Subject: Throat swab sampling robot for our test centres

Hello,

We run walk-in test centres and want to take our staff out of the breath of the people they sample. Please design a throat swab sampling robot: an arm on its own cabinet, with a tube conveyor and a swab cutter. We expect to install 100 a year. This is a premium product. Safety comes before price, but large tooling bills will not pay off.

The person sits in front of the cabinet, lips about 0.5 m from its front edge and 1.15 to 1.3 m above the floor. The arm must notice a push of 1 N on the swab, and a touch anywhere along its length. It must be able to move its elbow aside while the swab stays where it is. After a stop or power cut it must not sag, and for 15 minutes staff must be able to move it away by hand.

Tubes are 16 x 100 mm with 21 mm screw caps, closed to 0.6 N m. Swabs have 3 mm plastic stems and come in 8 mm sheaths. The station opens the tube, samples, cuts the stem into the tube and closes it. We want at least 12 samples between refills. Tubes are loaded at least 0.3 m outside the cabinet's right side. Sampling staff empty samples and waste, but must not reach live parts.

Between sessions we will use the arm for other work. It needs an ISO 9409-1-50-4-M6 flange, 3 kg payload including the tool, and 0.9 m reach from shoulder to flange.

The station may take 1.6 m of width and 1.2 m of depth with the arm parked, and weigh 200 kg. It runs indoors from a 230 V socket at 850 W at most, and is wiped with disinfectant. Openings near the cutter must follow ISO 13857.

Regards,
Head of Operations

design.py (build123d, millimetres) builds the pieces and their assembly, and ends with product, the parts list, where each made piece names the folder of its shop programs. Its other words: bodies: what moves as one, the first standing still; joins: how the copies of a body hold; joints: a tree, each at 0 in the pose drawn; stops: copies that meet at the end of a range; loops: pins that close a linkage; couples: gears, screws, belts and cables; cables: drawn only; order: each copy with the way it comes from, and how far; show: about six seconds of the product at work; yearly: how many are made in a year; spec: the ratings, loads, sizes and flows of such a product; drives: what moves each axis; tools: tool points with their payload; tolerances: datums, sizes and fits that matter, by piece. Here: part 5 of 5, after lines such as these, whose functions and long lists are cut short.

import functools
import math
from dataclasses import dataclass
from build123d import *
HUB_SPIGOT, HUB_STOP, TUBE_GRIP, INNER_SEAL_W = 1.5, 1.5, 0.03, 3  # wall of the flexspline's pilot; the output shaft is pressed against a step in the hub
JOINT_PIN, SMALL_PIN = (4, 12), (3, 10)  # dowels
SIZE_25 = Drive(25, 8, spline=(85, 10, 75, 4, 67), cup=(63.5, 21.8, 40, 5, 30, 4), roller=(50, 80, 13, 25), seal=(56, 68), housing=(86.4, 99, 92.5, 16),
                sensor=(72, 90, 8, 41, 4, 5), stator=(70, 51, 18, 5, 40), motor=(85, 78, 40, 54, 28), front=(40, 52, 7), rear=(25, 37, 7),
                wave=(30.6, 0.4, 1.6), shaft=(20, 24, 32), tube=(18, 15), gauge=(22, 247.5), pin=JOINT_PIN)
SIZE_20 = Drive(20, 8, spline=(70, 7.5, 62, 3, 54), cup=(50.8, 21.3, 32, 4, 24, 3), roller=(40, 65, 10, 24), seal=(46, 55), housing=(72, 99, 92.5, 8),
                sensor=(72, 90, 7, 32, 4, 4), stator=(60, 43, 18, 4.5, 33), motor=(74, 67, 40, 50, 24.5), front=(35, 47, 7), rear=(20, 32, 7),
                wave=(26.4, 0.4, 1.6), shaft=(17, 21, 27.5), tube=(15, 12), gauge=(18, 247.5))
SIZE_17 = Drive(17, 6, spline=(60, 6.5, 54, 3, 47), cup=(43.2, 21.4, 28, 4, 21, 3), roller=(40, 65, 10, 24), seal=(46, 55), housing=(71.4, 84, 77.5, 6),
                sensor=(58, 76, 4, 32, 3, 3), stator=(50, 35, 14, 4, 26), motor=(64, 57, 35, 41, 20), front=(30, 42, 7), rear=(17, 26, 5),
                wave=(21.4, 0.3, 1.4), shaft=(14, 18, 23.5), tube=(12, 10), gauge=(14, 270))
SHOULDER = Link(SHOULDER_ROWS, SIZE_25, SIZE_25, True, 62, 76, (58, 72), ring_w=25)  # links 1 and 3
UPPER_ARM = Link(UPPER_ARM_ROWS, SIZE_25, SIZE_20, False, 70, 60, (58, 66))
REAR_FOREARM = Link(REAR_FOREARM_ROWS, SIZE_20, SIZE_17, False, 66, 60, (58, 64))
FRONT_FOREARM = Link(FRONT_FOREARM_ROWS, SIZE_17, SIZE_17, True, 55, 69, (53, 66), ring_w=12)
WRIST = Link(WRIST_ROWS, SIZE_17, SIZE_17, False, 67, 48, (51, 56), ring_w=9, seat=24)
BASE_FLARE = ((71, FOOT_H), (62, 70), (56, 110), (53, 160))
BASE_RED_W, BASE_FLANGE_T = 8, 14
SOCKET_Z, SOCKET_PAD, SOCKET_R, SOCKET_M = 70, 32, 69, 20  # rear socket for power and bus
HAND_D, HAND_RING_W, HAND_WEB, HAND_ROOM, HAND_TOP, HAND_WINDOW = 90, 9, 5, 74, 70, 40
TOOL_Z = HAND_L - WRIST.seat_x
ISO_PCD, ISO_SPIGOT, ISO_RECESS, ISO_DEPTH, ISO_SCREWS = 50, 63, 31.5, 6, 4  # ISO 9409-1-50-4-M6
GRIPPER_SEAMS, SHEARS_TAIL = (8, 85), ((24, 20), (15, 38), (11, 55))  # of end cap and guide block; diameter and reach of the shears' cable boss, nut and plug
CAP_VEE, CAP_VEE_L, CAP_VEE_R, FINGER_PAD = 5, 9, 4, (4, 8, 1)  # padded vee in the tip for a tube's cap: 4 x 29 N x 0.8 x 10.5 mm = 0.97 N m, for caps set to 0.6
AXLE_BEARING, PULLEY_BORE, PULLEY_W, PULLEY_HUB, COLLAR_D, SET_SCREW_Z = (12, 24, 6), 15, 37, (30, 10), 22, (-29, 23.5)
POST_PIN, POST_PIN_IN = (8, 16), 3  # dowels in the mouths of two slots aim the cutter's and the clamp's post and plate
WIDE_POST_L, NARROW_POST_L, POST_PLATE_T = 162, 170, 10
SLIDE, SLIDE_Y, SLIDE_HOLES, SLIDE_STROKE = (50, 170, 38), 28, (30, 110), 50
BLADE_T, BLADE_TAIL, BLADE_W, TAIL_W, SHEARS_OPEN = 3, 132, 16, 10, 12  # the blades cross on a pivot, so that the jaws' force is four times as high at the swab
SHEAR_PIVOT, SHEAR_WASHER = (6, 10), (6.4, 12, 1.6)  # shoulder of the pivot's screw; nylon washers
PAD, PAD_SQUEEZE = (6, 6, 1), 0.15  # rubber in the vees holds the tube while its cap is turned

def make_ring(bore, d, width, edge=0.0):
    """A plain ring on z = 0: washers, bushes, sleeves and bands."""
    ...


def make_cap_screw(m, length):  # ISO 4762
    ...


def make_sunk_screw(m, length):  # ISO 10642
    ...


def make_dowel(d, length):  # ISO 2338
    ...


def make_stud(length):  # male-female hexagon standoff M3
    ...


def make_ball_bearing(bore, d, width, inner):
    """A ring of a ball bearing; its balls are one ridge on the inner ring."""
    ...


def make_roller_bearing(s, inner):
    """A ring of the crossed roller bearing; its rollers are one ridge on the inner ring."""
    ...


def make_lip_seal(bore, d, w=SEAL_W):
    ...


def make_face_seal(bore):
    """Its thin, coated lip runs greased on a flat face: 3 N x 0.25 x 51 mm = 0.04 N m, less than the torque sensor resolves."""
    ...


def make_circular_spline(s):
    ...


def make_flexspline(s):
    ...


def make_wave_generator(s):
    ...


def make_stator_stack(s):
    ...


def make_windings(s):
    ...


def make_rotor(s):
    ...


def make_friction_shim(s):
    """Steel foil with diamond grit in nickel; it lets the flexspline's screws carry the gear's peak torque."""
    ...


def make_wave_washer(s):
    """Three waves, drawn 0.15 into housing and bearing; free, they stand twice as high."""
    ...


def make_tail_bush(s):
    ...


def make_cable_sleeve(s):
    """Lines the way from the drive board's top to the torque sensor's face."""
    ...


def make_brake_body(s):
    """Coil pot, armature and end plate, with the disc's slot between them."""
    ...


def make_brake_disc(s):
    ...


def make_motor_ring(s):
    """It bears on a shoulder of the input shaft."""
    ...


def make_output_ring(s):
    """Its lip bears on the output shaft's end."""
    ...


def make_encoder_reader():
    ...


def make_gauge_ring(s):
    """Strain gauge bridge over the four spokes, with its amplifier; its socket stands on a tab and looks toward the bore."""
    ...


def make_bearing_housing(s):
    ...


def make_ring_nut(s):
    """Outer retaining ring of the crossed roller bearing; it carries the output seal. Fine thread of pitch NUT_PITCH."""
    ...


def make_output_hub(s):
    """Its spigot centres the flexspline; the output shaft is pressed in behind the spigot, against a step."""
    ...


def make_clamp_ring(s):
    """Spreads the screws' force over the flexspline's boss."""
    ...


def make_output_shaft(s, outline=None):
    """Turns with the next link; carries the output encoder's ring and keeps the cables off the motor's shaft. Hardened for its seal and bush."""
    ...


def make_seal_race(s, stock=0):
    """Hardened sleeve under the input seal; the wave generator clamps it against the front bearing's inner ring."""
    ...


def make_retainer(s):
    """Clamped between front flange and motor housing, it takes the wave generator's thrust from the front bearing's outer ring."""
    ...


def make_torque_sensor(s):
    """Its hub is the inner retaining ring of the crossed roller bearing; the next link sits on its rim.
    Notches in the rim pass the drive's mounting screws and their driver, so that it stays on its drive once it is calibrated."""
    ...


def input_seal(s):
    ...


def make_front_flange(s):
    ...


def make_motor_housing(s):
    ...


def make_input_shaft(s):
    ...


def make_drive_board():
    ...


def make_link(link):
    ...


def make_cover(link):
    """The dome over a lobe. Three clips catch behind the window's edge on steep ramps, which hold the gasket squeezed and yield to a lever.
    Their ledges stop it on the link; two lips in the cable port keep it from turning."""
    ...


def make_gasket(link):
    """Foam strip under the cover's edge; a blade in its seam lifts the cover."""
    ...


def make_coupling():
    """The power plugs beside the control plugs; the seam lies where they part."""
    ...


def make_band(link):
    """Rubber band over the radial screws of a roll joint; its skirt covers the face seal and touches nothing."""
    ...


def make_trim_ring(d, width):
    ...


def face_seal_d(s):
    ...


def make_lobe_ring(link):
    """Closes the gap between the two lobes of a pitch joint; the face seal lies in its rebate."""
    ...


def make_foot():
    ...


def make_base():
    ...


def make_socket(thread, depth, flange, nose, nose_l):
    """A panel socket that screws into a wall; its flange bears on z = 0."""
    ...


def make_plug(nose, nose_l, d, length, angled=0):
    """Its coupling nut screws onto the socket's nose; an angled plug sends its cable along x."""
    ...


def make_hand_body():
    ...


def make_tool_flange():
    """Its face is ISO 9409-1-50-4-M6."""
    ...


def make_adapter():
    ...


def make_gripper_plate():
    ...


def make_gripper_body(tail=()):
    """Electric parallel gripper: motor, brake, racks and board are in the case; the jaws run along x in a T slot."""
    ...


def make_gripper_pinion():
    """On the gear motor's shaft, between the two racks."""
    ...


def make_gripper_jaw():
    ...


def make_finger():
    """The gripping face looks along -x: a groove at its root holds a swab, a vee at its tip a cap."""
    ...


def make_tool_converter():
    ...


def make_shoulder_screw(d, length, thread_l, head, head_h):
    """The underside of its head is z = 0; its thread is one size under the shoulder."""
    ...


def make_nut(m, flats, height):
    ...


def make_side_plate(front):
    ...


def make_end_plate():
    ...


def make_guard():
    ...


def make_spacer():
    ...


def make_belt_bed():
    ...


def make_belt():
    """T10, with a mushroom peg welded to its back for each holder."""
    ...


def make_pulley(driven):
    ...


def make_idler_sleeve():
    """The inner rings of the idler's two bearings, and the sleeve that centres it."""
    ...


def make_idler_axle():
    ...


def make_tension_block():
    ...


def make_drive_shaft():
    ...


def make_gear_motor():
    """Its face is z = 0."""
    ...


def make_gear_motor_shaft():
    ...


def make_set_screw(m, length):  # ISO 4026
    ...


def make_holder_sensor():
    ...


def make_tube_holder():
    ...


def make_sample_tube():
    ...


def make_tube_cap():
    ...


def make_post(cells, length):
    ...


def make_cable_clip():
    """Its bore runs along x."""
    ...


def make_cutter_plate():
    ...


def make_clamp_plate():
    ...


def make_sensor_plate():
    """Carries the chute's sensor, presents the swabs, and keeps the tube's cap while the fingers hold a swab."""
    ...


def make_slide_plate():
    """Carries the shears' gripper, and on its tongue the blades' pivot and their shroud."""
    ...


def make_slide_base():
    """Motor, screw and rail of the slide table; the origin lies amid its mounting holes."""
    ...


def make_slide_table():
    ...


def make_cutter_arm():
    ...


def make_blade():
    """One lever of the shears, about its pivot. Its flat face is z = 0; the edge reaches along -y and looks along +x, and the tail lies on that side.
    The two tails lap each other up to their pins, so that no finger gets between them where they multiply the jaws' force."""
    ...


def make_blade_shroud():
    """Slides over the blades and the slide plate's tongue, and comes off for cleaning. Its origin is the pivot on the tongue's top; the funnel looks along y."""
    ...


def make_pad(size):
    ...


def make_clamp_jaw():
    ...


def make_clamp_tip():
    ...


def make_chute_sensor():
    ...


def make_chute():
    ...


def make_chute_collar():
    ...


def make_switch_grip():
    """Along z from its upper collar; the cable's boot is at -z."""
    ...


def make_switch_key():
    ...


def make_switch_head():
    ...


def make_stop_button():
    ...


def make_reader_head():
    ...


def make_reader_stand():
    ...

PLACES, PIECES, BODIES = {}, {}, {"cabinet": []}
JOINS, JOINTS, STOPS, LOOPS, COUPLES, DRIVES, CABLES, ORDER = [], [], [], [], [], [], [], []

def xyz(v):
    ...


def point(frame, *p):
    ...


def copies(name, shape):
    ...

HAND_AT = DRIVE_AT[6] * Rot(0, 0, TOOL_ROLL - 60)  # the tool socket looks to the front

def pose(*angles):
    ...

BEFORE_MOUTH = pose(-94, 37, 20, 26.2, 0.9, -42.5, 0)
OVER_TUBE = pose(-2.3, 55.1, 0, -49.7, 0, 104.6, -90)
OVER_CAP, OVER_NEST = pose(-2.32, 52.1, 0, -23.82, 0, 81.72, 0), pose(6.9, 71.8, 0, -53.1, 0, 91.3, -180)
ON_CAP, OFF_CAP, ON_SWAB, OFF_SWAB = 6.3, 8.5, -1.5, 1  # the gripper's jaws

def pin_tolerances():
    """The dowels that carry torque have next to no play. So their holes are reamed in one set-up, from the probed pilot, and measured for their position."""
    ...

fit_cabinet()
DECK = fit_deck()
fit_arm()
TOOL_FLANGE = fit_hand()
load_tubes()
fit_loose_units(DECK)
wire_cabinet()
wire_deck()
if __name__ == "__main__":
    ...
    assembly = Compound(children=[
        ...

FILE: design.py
        *copies("Rear side plate", make_side_plate(False)),  # Rear side plate
        *copies("Front side plate", make_side_plate(True)),  # Front side plate
        *copies("Gear motor", make_gear_motor()),  # Gear motor
        *copies("Gear motor shaft", make_gear_motor_shaft()),  # Gear motor shaft
        *copies("Spacer", make_spacer()),  # Spacer
        *copies("Belt bed", make_belt_bed()),  # Belt bed
        *copies("Drive shaft", make_drive_shaft()),  # Drive shaft
        *copies("Driven pulley", make_pulley(True)),  # Driven pulley
        *copies("Idler pulley", make_pulley(False)),  # Idler pulley
        *copies("Idler sleeve", make_idler_sleeve()),  # Idler sleeve
        *copies("Idler axle", make_idler_axle()),  # Idler axle
        *copies("Belt", make_belt()),  # Belt
        *copies("Tube holder", make_tube_holder()),  # Tube holder
        *copies("Bearing 6901 outer ring", make_ball_bearing(*AXLE_BEARING, False)),  # Bearing 6901 outer ring
        *copies("Bearing 6901 inner ring", make_ball_bearing(*AXLE_BEARING, True)),  # Bearing 6901 inner ring
        *copies("Tension block", make_tension_block()),  # Tension block
        *copies("End plate", make_end_plate()),  # End plate
        *copies("Guard", make_guard()),  # Guard
        *copies("Holder sensor", make_holder_sensor()),  # Holder sensor
        *copies("Chute collar", make_chute_collar()),  # Chute collar
        *copies("Chute", make_chute()),  # Chute
        *copies("Chute sensor", make_chute_sensor()),  # Chute sensor
        *copies("Wide post", make_post(2, WIDE_POST_L)),  # Wide post
        *copies("Sensor plate", make_sensor_plate()),  # Sensor plate
        *copies("Narrow post", make_post(1, NARROW_POST_L)),  # Narrow post
        *copies("Clamp plate", make_clamp_plate()),  # Clamp plate
        *copies("Clamp case", make_gripper_body()),  # Clamp case
        *copies("Gripper jaw", make_gripper_jaw()),  # Gripper jaw
        *copies("Clamp jaw", make_clamp_jaw()),  # Clamp jaw
        *copies("Clamp tip", make_clamp_tip()),  # Clamp tip
        *copies("Tip screw", make_cap_screw(2.5, 10)),  # Tip screw
        *copies("Clamp pad", make_pad(PAD)),  # Clamp pad
        *copies("Gripper pinion", make_gripper_pinion()),  # Gripper pinion
        *copies("Sample tube", make_sample_tube()),  # Sample tube
        *copies("Tube cap", make_tube_cap()),  # Tube cap
        *copies("Cutter plate", make_cutter_plate()),  # Cutter plate
        *copies("Cable clip", make_cable_clip()),  # Cable clip
        *copies("Slide base", make_slide_base()),  # Slide base
        *copies("Slide table", make_slide_table()),  # Slide table
        *copies("Slide plate", make_slide_plate()),  # Slide plate
        *copies("Shears case", make_gripper_body(SHEARS_TAIL)),  # Shears case
        *copies("Cutter arm", make_cutter_arm()),  # Cutter arm
        *copies("Blade washer", make_ring(*SHEAR_WASHER)),  # Blade washer
        *copies("Blade", make_blade()),  # Blade
        *copies("Blade spring", make_ring(*SHEAR_WASHER[:2], 0.5)),  # Blade spring
        *copies("Blade screw", make_shoulder_screw(*SHEAR_PIVOT, 9.5, 10, 4.5)),  # Blade screw
        *copies("Blade shroud", make_blade_shroud()),  # Blade shroud
        *copies("Foot", make_foot()),  # Foot
        *copies("Base", make_base()),  # Base
        *copies("Base ring", make_trim_ring(2 * BASE_FLARE[-1][0], BASE_RED_W)),  # Base ring
        *copies("Base socket", make_socket(SOCKET_M, 8, 26, 23, 12)),  # Base socket
        *copies("Base plug", make_plug(23, 12, 27, 45, 32)),  # Base plug
        *copies("Bearing housing 25", make_bearing_housing(SIZE_25)),  # Bearing housing 25
        *copies("Crossed roller 50 outer ring", make_roller_bearing(SIZE_25, False)),  # Crossed roller 50 outer ring
        *copies("Crossed roller 50 inner ring", make_roller_bearing(SIZE_25, True)),  # Crossed roller 50 inner ring
        *copies("Ring nut M82", make_ring_nut(SIZE_25)),  # Ring nut M82
        *copies("Shaft seal 56x68", make_lip_seal(56, 68)),  # Shaft seal 56x68
        *copies("Output hub 25", make_output_hub(SIZE_25)),  # Output hub 25
        *copies("Output shaft 25", make_output_shaft(SIZE_25)),  # Output shaft 25
        *copies("Flexspline 25 ratio 100", make_flexspline(SIZE_25)),  # Flexspline 25 ratio 100
        *copies("Friction shim 25", make_friction_shim(SIZE_25)),  # Friction shim 25
        *copies("Clamp ring 25", make_clamp_ring(SIZE_25)),  # Clamp ring 25
        *copies("Circular spline 25 ratio 100", make_circular_spline(SIZE_25)),  # Circular spline 25 ratio 100
        *copies("Front flange 25", make_front_flange(SIZE_25)),  # Front flange 25
        *copies("Shaft seal 42x49", make_lip_seal(*input_seal(SIZE_25))),  # Shaft seal 42x49
        *copies("Shaft seal 18x24", make_lip_seal(18, 24, INNER_SEAL_W)),  # Shaft seal 18x24
        *copies("Seal race 25", make_seal_race(SIZE_25)),  # Seal race 25
        *copies("Retainer 25", make_retainer(SIZE_25)),  # Retainer 25
        *copies("Bearing 6808 outer ring", make_ball_bearing(*SIZE_25.front, False)),  # Bearing 6808 outer ring
        *copies("Bearing 6808 inner ring", make_ball_bearing(*SIZE_25.front, True)),  # Bearing 6808 inner ring
        *copies("Input shaft 25", make_input_shaft(SIZE_25)),  # Input shaft 25
        *copies("Rotor 70", make_rotor(SIZE_25)),  # Rotor 70
        *copies("Wave generator 25 ratio 100", make_wave_generator(SIZE_25)),  # Wave generator 25 ratio 100
        *copies("Tail bush 18", make_tail_bush(SIZE_25)),  # Tail bush 18
        *copies("Motor housing 25", make_motor_housing(SIZE_25)),  # Motor housing 25
        *copies("Stator 70", make_stator_stack(SIZE_25)),  # Stator 70
        *copies("Windings 70", make_windings(SIZE_25)),  # Windings 70
        *copies("Wave washer 25", make_wave_washer(SIZE_25)),  # Wave washer 25
        *copies("Bearing 6805 outer ring", make_ball_bearing(*SIZE_25.rear, False)),  # Bearing 6805 outer ring
        *copies("Bearing 6805 inner ring", make_ball_bearing(*SIZE_25.rear, True)),  # Bearing 6805 inner ring
        *copies("Brake body 25", make_brake_body(SIZE_25)),  # Brake body 25
        *copies("Brake disc 25", make_brake_disc(SIZE_25)),  # Brake disc 25
        *copies("Motor encoder ring 25", make_motor_ring(SIZE_25)),  # Motor encoder ring 25
        *copies("Output encoder ring 25", make_output_ring(SIZE_25)),  # Output encoder ring 25
        *copies("Encoder reader 25", make_encoder_reader()),  # Encoder reader 25
        *copies("Drive board", make_drive_board()),  # Drive board
        *copies("Cable sleeve 15", make_cable_sleeve(SIZE_25)),  # Cable sleeve 15
        *copies("Torque sensor 25", make_torque_sensor(SIZE_25)),  # Torque sensor 25
        *copies("Gauge ring 25", make_gauge_ring(SIZE_25)),  # Gauge ring 25
        *copies("Shoulder link", make_link(SHOULDER)),  # Shoulder link
        *copies("Shoulder cover", make_cover(SHOULDER)),  # Shoulder cover
        *copies("Shoulder gasket", make_gasket(SHOULDER)),  # Shoulder gasket
        *copies("Base band", make_band(SHOULDER)),  # Base band
        *copies("Lobe ring 106", make_lobe_ring(SHOULDER)),  # Lobe ring 106
        *copies("Face seal 100", make_face_seal(face_seal_d(SIZE_25))),  # Face seal 100
        *copies("Lead coupling", make_coupling()),  # Lead coupling
        *copies("Flexspline 25 ratio 120", make_flexspline(SIZE_25)),  # Flexspline 25 ratio 120
        *copies("Circular spline 25 ratio 120", make_circular_spline(SIZE_25)),  # Circular spline 25 ratio 120
        *copies("Wave generator 25 ratio 120", make_wave_generator(SIZE_25)),  # Wave generator 25 ratio 120
        *copies("Upper arm link", make_link(UPPER_ARM)),  # Upper arm link
        *copies("Upper arm cover", make_cover(UPPER_ARM)),  # Upper arm cover
        *copies("Upper arm gasket", make_gasket(UPPER_ARM)),  # Upper arm gasket
        *copies("Bearing housing 20", make_bearing_housing(SIZE_20)),  # Bearing housing 20
        *copies("Crossed roller 40 outer ring", make_roller_bearing(SIZE_20, False)),  # Crossed roller 40 outer ring
        *copies("Crossed roller 40 inner ring", make_roller_bearing(SIZE_20, True)),  # Crossed roller 40 inner ring
        *copies("Ring nut M67", make_ring_nut(SIZE_20)),  # Ring nut M67
        *copies("Shaft seal 46x55", make_lip_seal(46, 55)),  # Shaft seal 46x55
        *copies("Output hub 20", make_output_hub(SIZE_20)),  # Output hub 20
        *copies("Output shaft 20", make_output_shaft(SIZE_20)),  # Output shaft 20
        *copies("Flexspline 20 ratio 100", make_flexspline(SIZE_20)),  # Flexspline 20 ratio 100
        *copies("Friction shim 20", make_friction_shim(SIZE_20)),  # Friction shim 20
        *copies("Clamp ring 20", make_clamp_ring(SIZE_20)),  # Clamp ring 20
        *copies("Circular spline 20 ratio 100", make_circular_spline(SIZE_20)),  # Circular spline 20 ratio 100
        *copies("Front flange 20", make_front_flange(SIZE_20)),  # Front flange 20
        *copies("Shaft seal 37x44", make_lip_seal(*input_seal(SIZE_20))),  # Shaft seal 37x44
        *copies("Shaft seal 15x21", make_lip_seal(15, 21, INNER_SEAL_W)),  # Shaft seal 15x21
        *copies("Seal race 20", make_seal_race(SIZE_20)),  # Seal race 20
        *copies("Retainer 20", make_retainer(SIZE_20)),  # Retainer 20
        *copies("Bearing 6807 outer ring", make_ball_bearing(*SIZE_20.front, False)),  # Bearing 6807 outer ring
        *copies("Bearing 6807 inner ring", make_ball_bearing(*SIZE_20.front, True)),  # Bearing 6807 inner ring
        *copies("Input shaft 20", make_input_shaft(SIZE_20)),  # Input shaft 20
        *copies("Rotor 60", make_rotor(SIZE_20)),  # Rotor 60
        *copies("Wave generator 20 ratio 100", make_wave_generator(SIZE_20)),  # Wave generator 20 ratio 100
        *copies("Tail bush 15", make_tail_bush(SIZE_20)),  # Tail bush 15
        *copies("Motor housing 20", make_motor_housing(SIZE_20)),  # Motor housing 20
        *copies("Stator 60", make_stator_stack(SIZE_20)),  # Stator 60
        *copies("Windings 60", make_windings(SIZE_20)),  # Windings 60
        *copies("Wave washer 20", make_wave_washer(SIZE_20)),  # Wave washer 20
        *copies("Bearing 6804 outer ring", make_ball_bearing(*SIZE_20.rear, False)),  # Bearing 6804 outer ring
        *copies("Bearing 6804 inner ring", make_ball_bearing(*SIZE_20.rear, True)),  # Bearing 6804 inner ring
        *copies("Brake body 20", make_brake_body(SIZE_20)),  # Brake body 20
        *copies("Brake disc 20", make_brake_disc(SIZE_20)),  # Brake disc 20
        *copies("Motor encoder ring 20", make_motor_ring(SIZE_20)),  # Motor encoder ring 20
        *copies("Output encoder ring 20", make_output_ring(SIZE_20)),  # Output encoder ring 20
        *copies("Encoder reader 20", make_encoder_reader()),  # Encoder reader 20
        *copies("Cable sleeve 12", make_cable_sleeve(SIZE_20)),  # Cable sleeve 12
        *copies("Torque sensor 20", make_torque_sensor(SIZE_20)),  # Torque sensor 20
        *copies("Gauge ring 20", make_gauge_ring(SIZE_20)),  # Gauge ring 20
        *copies("Upper arm band", make_band(SHOULDER)),  # Upper arm band
        *copies("Rear forearm link", make_link(REAR_FOREARM)),  # Rear forearm link
        *copies("Rear forearm cover", make_cover(REAR_FOREARM)),  # Rear forearm cover
        *copies("Rear forearm gasket", make_gasket(REAR_FOREARM)),  # Rear forearm gasket
        *copies("Bearing housing 17", make_bearing_housing(SIZE_17)),  # Bearing housing 17
        *copies("Output hub 17", make_output_hub(SIZE_17)),  # Output hub 17
        *copies("Output shaft 17", make_output_shaft(SIZE_17)),  # Output shaft 17
        *copies("Flexspline 17 ratio 80", make_flexspline(SIZE_17)),  # Flexspline 17 ratio 80
        *copies("Friction shim 17", make_friction_shim(SIZE_17)),  # Friction shim 17
        *copies("Clamp ring 17", make_clamp_ring(SIZE_17)),  # Clamp ring 17
        *copies("Circular spline 17 ratio 80", make_circular_spline(SIZE_17)),  # Circular spline 17 ratio 80
        *copies("Front flange 17", make_front_flange(SIZE_17)),  # Front flange 17
        *copies("Shaft seal 32x39", make_lip_seal(*input_seal(SIZE_17))),  # Shaft seal 32x39
        *copies("Shaft seal 12x18", make_lip_seal(12, 18, INNER_SEAL_W)),  # Shaft seal 12x18
        *copies("Seal race 17", make_seal_race(SIZE_17)),  # Seal race 17
        *copies("Retainer 17", make_retainer(SIZE_17)),  # Retainer 17
        *copies("Bearing 6806 outer ring", make_ball_bearing(*SIZE_17.front, False)),  # Bearing 6806 outer ring
        *copies("Bearing 6806 inner ring", make_ball_bearing(*SIZE_17.front, True)),  # Bearing 6806 inner ring
        *copies("Input shaft 17", make_input_shaft(SIZE_17)),  # Input shaft 17
        *copies("Rotor 50", make_rotor(SIZE_17)),  # Rotor 50
        *copies("Wave generator 17 ratio 80", make_wave_generator(SIZE_17)),  # Wave generator 17 ratio 80
        *copies("Tail bush 12", make_tail_bush(SIZE_17)),  # Tail bush 12
        *copies("Motor housing 17", make_motor_housing(SIZE_17)),  # Motor housing 17
        *copies("Stator 50", make_stator_stack(SIZE_17)),  # Stator 50
        *copies("Windings 50", make_windings(SIZE_17)),  # Windings 50
        *copies("Wave washer 17", make_wave_washer(SIZE_17)),  # Wave washer 17
        *copies("Bearing 6803 outer ring", make_ball_bearing(*SIZE_17.rear, False)),  # Bearing 6803 outer ring
        *copies("Bearing 6803 inner ring", make_ball_bearing(*SIZE_17.rear, True)),  # Bearing 6803 inner ring
        *copies("Brake body 17", make_brake_body(SIZE_17)),  # Brake body 17
        *copies("Brake disc 17", make_brake_disc(SIZE_17)),  # Brake disc 17
        *copies("Motor encoder ring 17", make_motor_ring(SIZE_17)),  # Motor encoder ring 17
        *copies("Output encoder ring 17", make_output_ring(SIZE_17)),  # Output encoder ring 17
        *copies("Encoder reader 17", make_encoder_reader()),  # Encoder reader 17
        *copies("Cable sleeve 10", make_cable_sleeve(SIZE_17)),  # Cable sleeve 10
        *copies("Torque sensor 17", make_torque_sensor(SIZE_17)),  # Torque sensor 17
        *copies("Gauge ring 17", make_gauge_ring(SIZE_17)),  # Gauge ring 17
        *copies("Front forearm link", make_link(FRONT_FOREARM)),  # Front forearm link
        *copies("Front forearm cover", make_cover(FRONT_FOREARM)),  # Front forearm cover
        *copies("Front forearm gasket", make_gasket(FRONT_FOREARM)),  # Front forearm gasket
        *copies("Forearm band", make_band(FRONT_FOREARM)),  # Forearm band
        *copies("Lobe ring 96", make_lobe_ring(FRONT_FOREARM)),  # Lobe ring 96
        *copies("Face seal 84", make_face_seal(face_seal_d(SIZE_17))),  # Face seal 84
        *copies("Wrist link", make_link(WRIST)),  # Wrist link
        *copies("Wrist cover", make_cover(WRIST)),  # Wrist cover
        *copies("Wrist gasket", make_gasket(WRIST)),  # Wrist gasket
        *copies("Wrist ring", make_trim_ring(HAND_D, HAND_RING_W)),  # Wrist ring
        *copies("Hand body", make_hand_body()),  # Hand body
        *copies("Hand ring", make_trim_ring(HAND_D, HAND_RING_W)),  # Hand ring
        *copies("Tool socket", make_socket(8, 6, 10, 8, 5)),  # Tool socket
        *copies("Tool plug", make_plug(8, 5, 11, 17.5, 16)),  # Tool plug
        *copies("Tool converter", make_tool_converter()),  # Tool converter
        *copies("Tool flange", make_tool_flange()),  # Tool flange
        *copies("Adapter", make_adapter()),  # Adapter
        *copies("Gripper plate", make_gripper_plate()),  # Gripper plate
        *copies("Gripper case", make_gripper_body()),  # Gripper case
        *copies("Finger", make_finger()),  # Finger
        *copies("Finger pad", make_pad(FINGER_PAD)),  # Finger pad
        *copies("Switch grip", make_switch_grip()),  # Switch grip
        *copies("Switch key", make_switch_key()),  # Switch key
        *copies("Switch head", make_switch_head()),  # Switch head
        *copies("Stop button", make_stop_button()),  # Stop button

        *copies("Reader stand", make_reader_stand()),  # Reader stand
        *copies("Reader head", make_reader_head()),  # Reader head
        *copies("Cap screw M5x10", make_cap_screw(5, 10)),  # Cap screw M5x10
        *copies("Cap screw M4x8", make_cap_screw(4, 8)),  # Cap screw M4x8
        *copies("Cap screw M5x8", make_cap_screw(5, 8)),  # Cap screw M5x8
        *copies("Nut M5", make_nut(5, 8, 4.7)),  # Nut M5
        *copies("Sunk screw M4x14", make_sunk_screw(4, 14)),  # Sunk screw M4x14
        *copies("Cap screw M5x16", make_cap_screw(5, 16)),  # Cap screw M5x16
        *copies("Cap screw M5x25", make_cap_screw(5, 25)),  # Cap screw M5x25
        *copies("Set screw M4x6", make_set_screw(4, 6)),  # Set screw M4x6
        *copies("Set screw M5x8", make_set_screw(5, 8)),  # Set screw M5x8
        *copies("Cap screw M5x120", make_cap_screw(5, 120)),  # Cap screw M5x120
        *copies("Cap screw M4x12", make_cap_screw(4, 12)),  # Cap screw M4x12
        *copies("Cap screw M4x10", make_cap_screw(4, 10)),  # Cap screw M4x10
        *copies("Cap screw M4x20", make_cap_screw(4, 20)),  # Cap screw M4x20
        *copies("Sunk screw M8x25", make_sunk_screw(8, 25)),  # Sunk screw M8x25
        *copies("Cap screw M3x16", make_cap_screw(3, 16)),  # Cap screw M3x16
        *copies("Cap screw M4x14", make_cap_screw(4, 14)),  # Cap screw M4x14
        *copies("Cap screw M2.5x10", make_cap_screw(2.5, 10)),  # Cap screw M2.5x10
        *copies("Cap screw M3x12", make_cap_screw(3, 12)),  # Cap screw M3x12
        *copies("Sunk screw M4x16", make_sunk_screw(4, 16)),  # Sunk screw M4x16
        *copies("Dowel 4x18", make_dowel(4, 18)),  # Dowel 4x18
        *copies("Cap screw M8x25", make_cap_screw(8, 25)),  # Cap screw M8x25
        *copies("Sunk screw M5x18", make_sunk_screw(5, 18)),  # Sunk screw M5x18
        *copies("Dowel 6x16", make_dowel(6, 16)),  # Dowel 6x16
        *copies("Dowel 8x16", make_dowel(*POST_PIN)),  # Dowel 8x16
        *copies("Cap screw M8x35", make_cap_screw(8, 35)),  # Cap screw M8x35
        *copies("Stud M3x8", make_stud(8)),  # Stud M3x8
        *copies("Stud M3x6", make_stud(6)),  # Stud M3x6
        *copies("Cap screw M4x25", make_cap_screw(4, 25)),  # Cap screw M4x25
        *copies("Cap screw M3x40", make_cap_screw(3, 40)),  # Cap screw M3x40
        *copies("Cap screw M3x14", make_cap_screw(3, 14)),  # Cap screw M3x14
        *copies("Cap screw M3x5", make_cap_screw(3, 5)),  # Cap screw M3x5
        *copies("Cap screw M5x20", make_cap_screw(5, 20)),  # Cap screw M5x20
        *copies("Sunk screw M4x12", make_sunk_screw(4, 12)),  # Sunk screw M4x12
        *copies("Cap screw M3x20", make_cap_screw(3, 20)),  # Cap screw M3x20
        *copies("Cap screw M3x35", make_cap_screw(3, 35)),  # Cap screw M3x35
        *copies("Sunk screw M3x10", make_sunk_screw(3, 10)),  # Sunk screw M3x10
        *copies("Cap screw M3x10", make_cap_screw(3, 10)),  # Cap screw M3x10
        *copies("Dowel 6x12", make_dowel(6, 12)),  # Dowel 6x12
        *copies("Dowel 4x12", make_dowel(*JOINT_PIN)),  # Dowel 4x12
        *copies("Dowel 3x10", make_dowel(*SMALL_PIN)),  # Dowel 3x10
        *copies("Cap screw M6x16", make_cap_screw(6, 16)),  # Cap screw M6x16
    ])

product = {
    "name": "Seven-axis swab sampling robot", "yearly": 100, "pieces": PIECES, "bodies": BODIES, "joins": JOINS, "joints": JOINTS, "stops": STOPS, "loops": LOOPS, "couples": COUPLES, "drives": DRIVES,
    "tools": [{"on": TOOL_FLANGE, "at": xyz(point(HAND_AT, 0, 0, TOOL_Z)), "payload_kg": 3}], "tolerances": pin_tolerances(),
    # Mains, 230 V 4 A: inlet with switch and T6.3 A fuse, filter with 30 mA breaker, then both supplies; all lie under IP20 covers, behind the partition and the left door's lock.
    # The inlet's earth goes to a screw of its own in the floor plate, and a green wire runs from there to the deck and to each door.
    # Motor rail 48 V 12.5 A (15 A for seconds): supply, two contactors in series, inrush limiter (5 A at most) with its 15 A fuse, brake chopper, second strip, arm lead, then two cores of 1.5 mm2 from board to board.
    # Line LOGIC, 48 V, fuse 1 A: from the standby supply over the second strip, always on. It feeds the boards' controllers, encoders and torque sensors, and in the hand the gripper's 24 V converter.
    # Lines SAFE A and SAFE B, 48 V, fuses 1 A: from the standby supply, each over its own contact of the safety relay. A feeds the brakes and the gate drivers; B closes each brake's return and enables the gates' supply.
    # The six-core control lead carries these three lines, ground and the bus; no two of the lines are neighbours in a plug or on a board.
    # Each of the seven drive boards runs its motor (red, white and black leads, 8 A rated and 14.5 A peak on size 25), its brake (blue, 24 V by PWM, 0.2 A), both encoders (grey) and its torque sensor (yellow).
    # CAN FD (1 and 5 Mbit/s) runs from the controller over the second strip and the arm lead to each board and the gripper, with 120 ohm at both ends. One command of 64 bytes and eight answers of 16 take 0.72 ms of each 1 ms.
    # Rail 24 V 6.5 A: supply, first strip with its fuses, then the clamp (0.7 A); over a contact of the relay, conveyor driver (1 A), shears (0.7 A) and slide (1 A). All are on the second bus, which runs classic CAN.
    # Standby rail 24 V 2.1 A: standby supply, converter, then controller (1 A) and safety relay, so that both work for 20 minutes without mains.
    # The holder, overrun and chute sensors and the relay's status go to the controller's inputs, the code reader to its USB port.
    # The stop buttons in the wall and in the hand switch open two channels of the safety relay, and the reset button arms it. The enabling key counts only with the mode switch at teach and in brake release.
    # A stop drops both contactors and both SAFE lines; either line alone stops the gates and closes the brakes. Gripper and clamp keep their supply, and without mains their own brakes hold.
    # Each board reads both lines. They are dropped in turn at each reset and between two samples, and the controller opens the relay's feedback loop if one stays up.
    # A board opens its brake only while a command for its own axis is renewed every 10 ms; no state of the lines or the rail opens it.
    # Brake release: the keyed release switch is an input of the relay, which then holds the contactors out and gives SAFE only while the enabling key is held and no stop is latched.
    # The controller frees the one axis that the axis switch names, with its windings shorted, and its board brakes again above 5 degrees a second; the other six stay braked.
    "cables": CABLES, "order": ORDER,
    "show": [{"move": {**OVER_CAP, "gripper": OFF_CAP, "cutter slide": -SLIDE_STROKE}, "seconds": 0.8},
             {"move": pose(-2.32, 53.52, 0, -16.31, 0, 72.79, 0), "seconds": 0.3},  # down round the clamped tube's cap
             {"move": {"gripper": ON_CAP}, "seconds": 0.1},
             {"move": pose(-2.32, 53.02, 0, -18.1, 0, 75.08, -180), "seconds": 1.2},  # unscrews it
             {"move": OVER_NEST, "seconds": 0.4},
             {"move": pose(6.9, 71.9, 0, -41.7, 0, 79.8, -180), "seconds": 0.3},  # sets it in its nest
             {"move": {**OVER_NEST, "gripper": OFF_CAP}, "seconds": 0.2},
             {"move": {**pose(9.4, 68.6, 0, -43.5, 0, 84.9, -180), "gripper": OFF_SWAB}, "seconds": 0.3},  # over a swab, with the fingers narrowed to pass its neighbours
             {"move": pose(9.4, 69, 0, -38.7, 0, 79.7, -180), "seconds": 0.2},  # straight down round its handle
             {"move": {"gripper": ON_SWAB}, "seconds": 0.1},
             {"move": pose(9.4, 72.1, 0, -65.6, 0, 103.5, -180), "seconds": 0.3},  # draws it from its sheath
             {"move": OVER_TUBE, "seconds": 0.5},
             {"move": BEFORE_MOUTH, "seconds": 1},  # turns to the seated person
             {"move": pose(-91.6, 48.6, 20, 10.6, 3.1, -38.2, 0), "seconds": 0.6},  # 90 mm straight into the mouth
             {"move": pose(-91.5, 48.5, 18, 10.4, -4.2, -37.7, 45), "seconds": 0.3},  # rolls the swab 10 mm to one side of the throat
             {"move": pose(-91.7, 48.9, 22, 10.5, 10.3, -39.2, -45), "seconds": 0.6},  # and to the other
             {"move": BEFORE_MOUTH, "seconds": 0.5},
             {"move": OVER_TUBE, "seconds": 1},
             {"move": pose(-2.3, 52, 0, -25.1, 0, 83.1, -90), "seconds": 0.4},  # swab into the tube
             {"move": {"cutter slide": 0}, "seconds": 0.3},  # the shroud's funnel leads its stem between the blades
             {"move": {"shears": -SHEARS_OPEN}, "seconds": 0.3}],  # and cut it, with 200 N
    "spec": {"grams": 172600, "volts": 230, "watts": 850, "mates": [[TOOL_FLANGE, f"PCD {ISO_PCD}"]]},
}
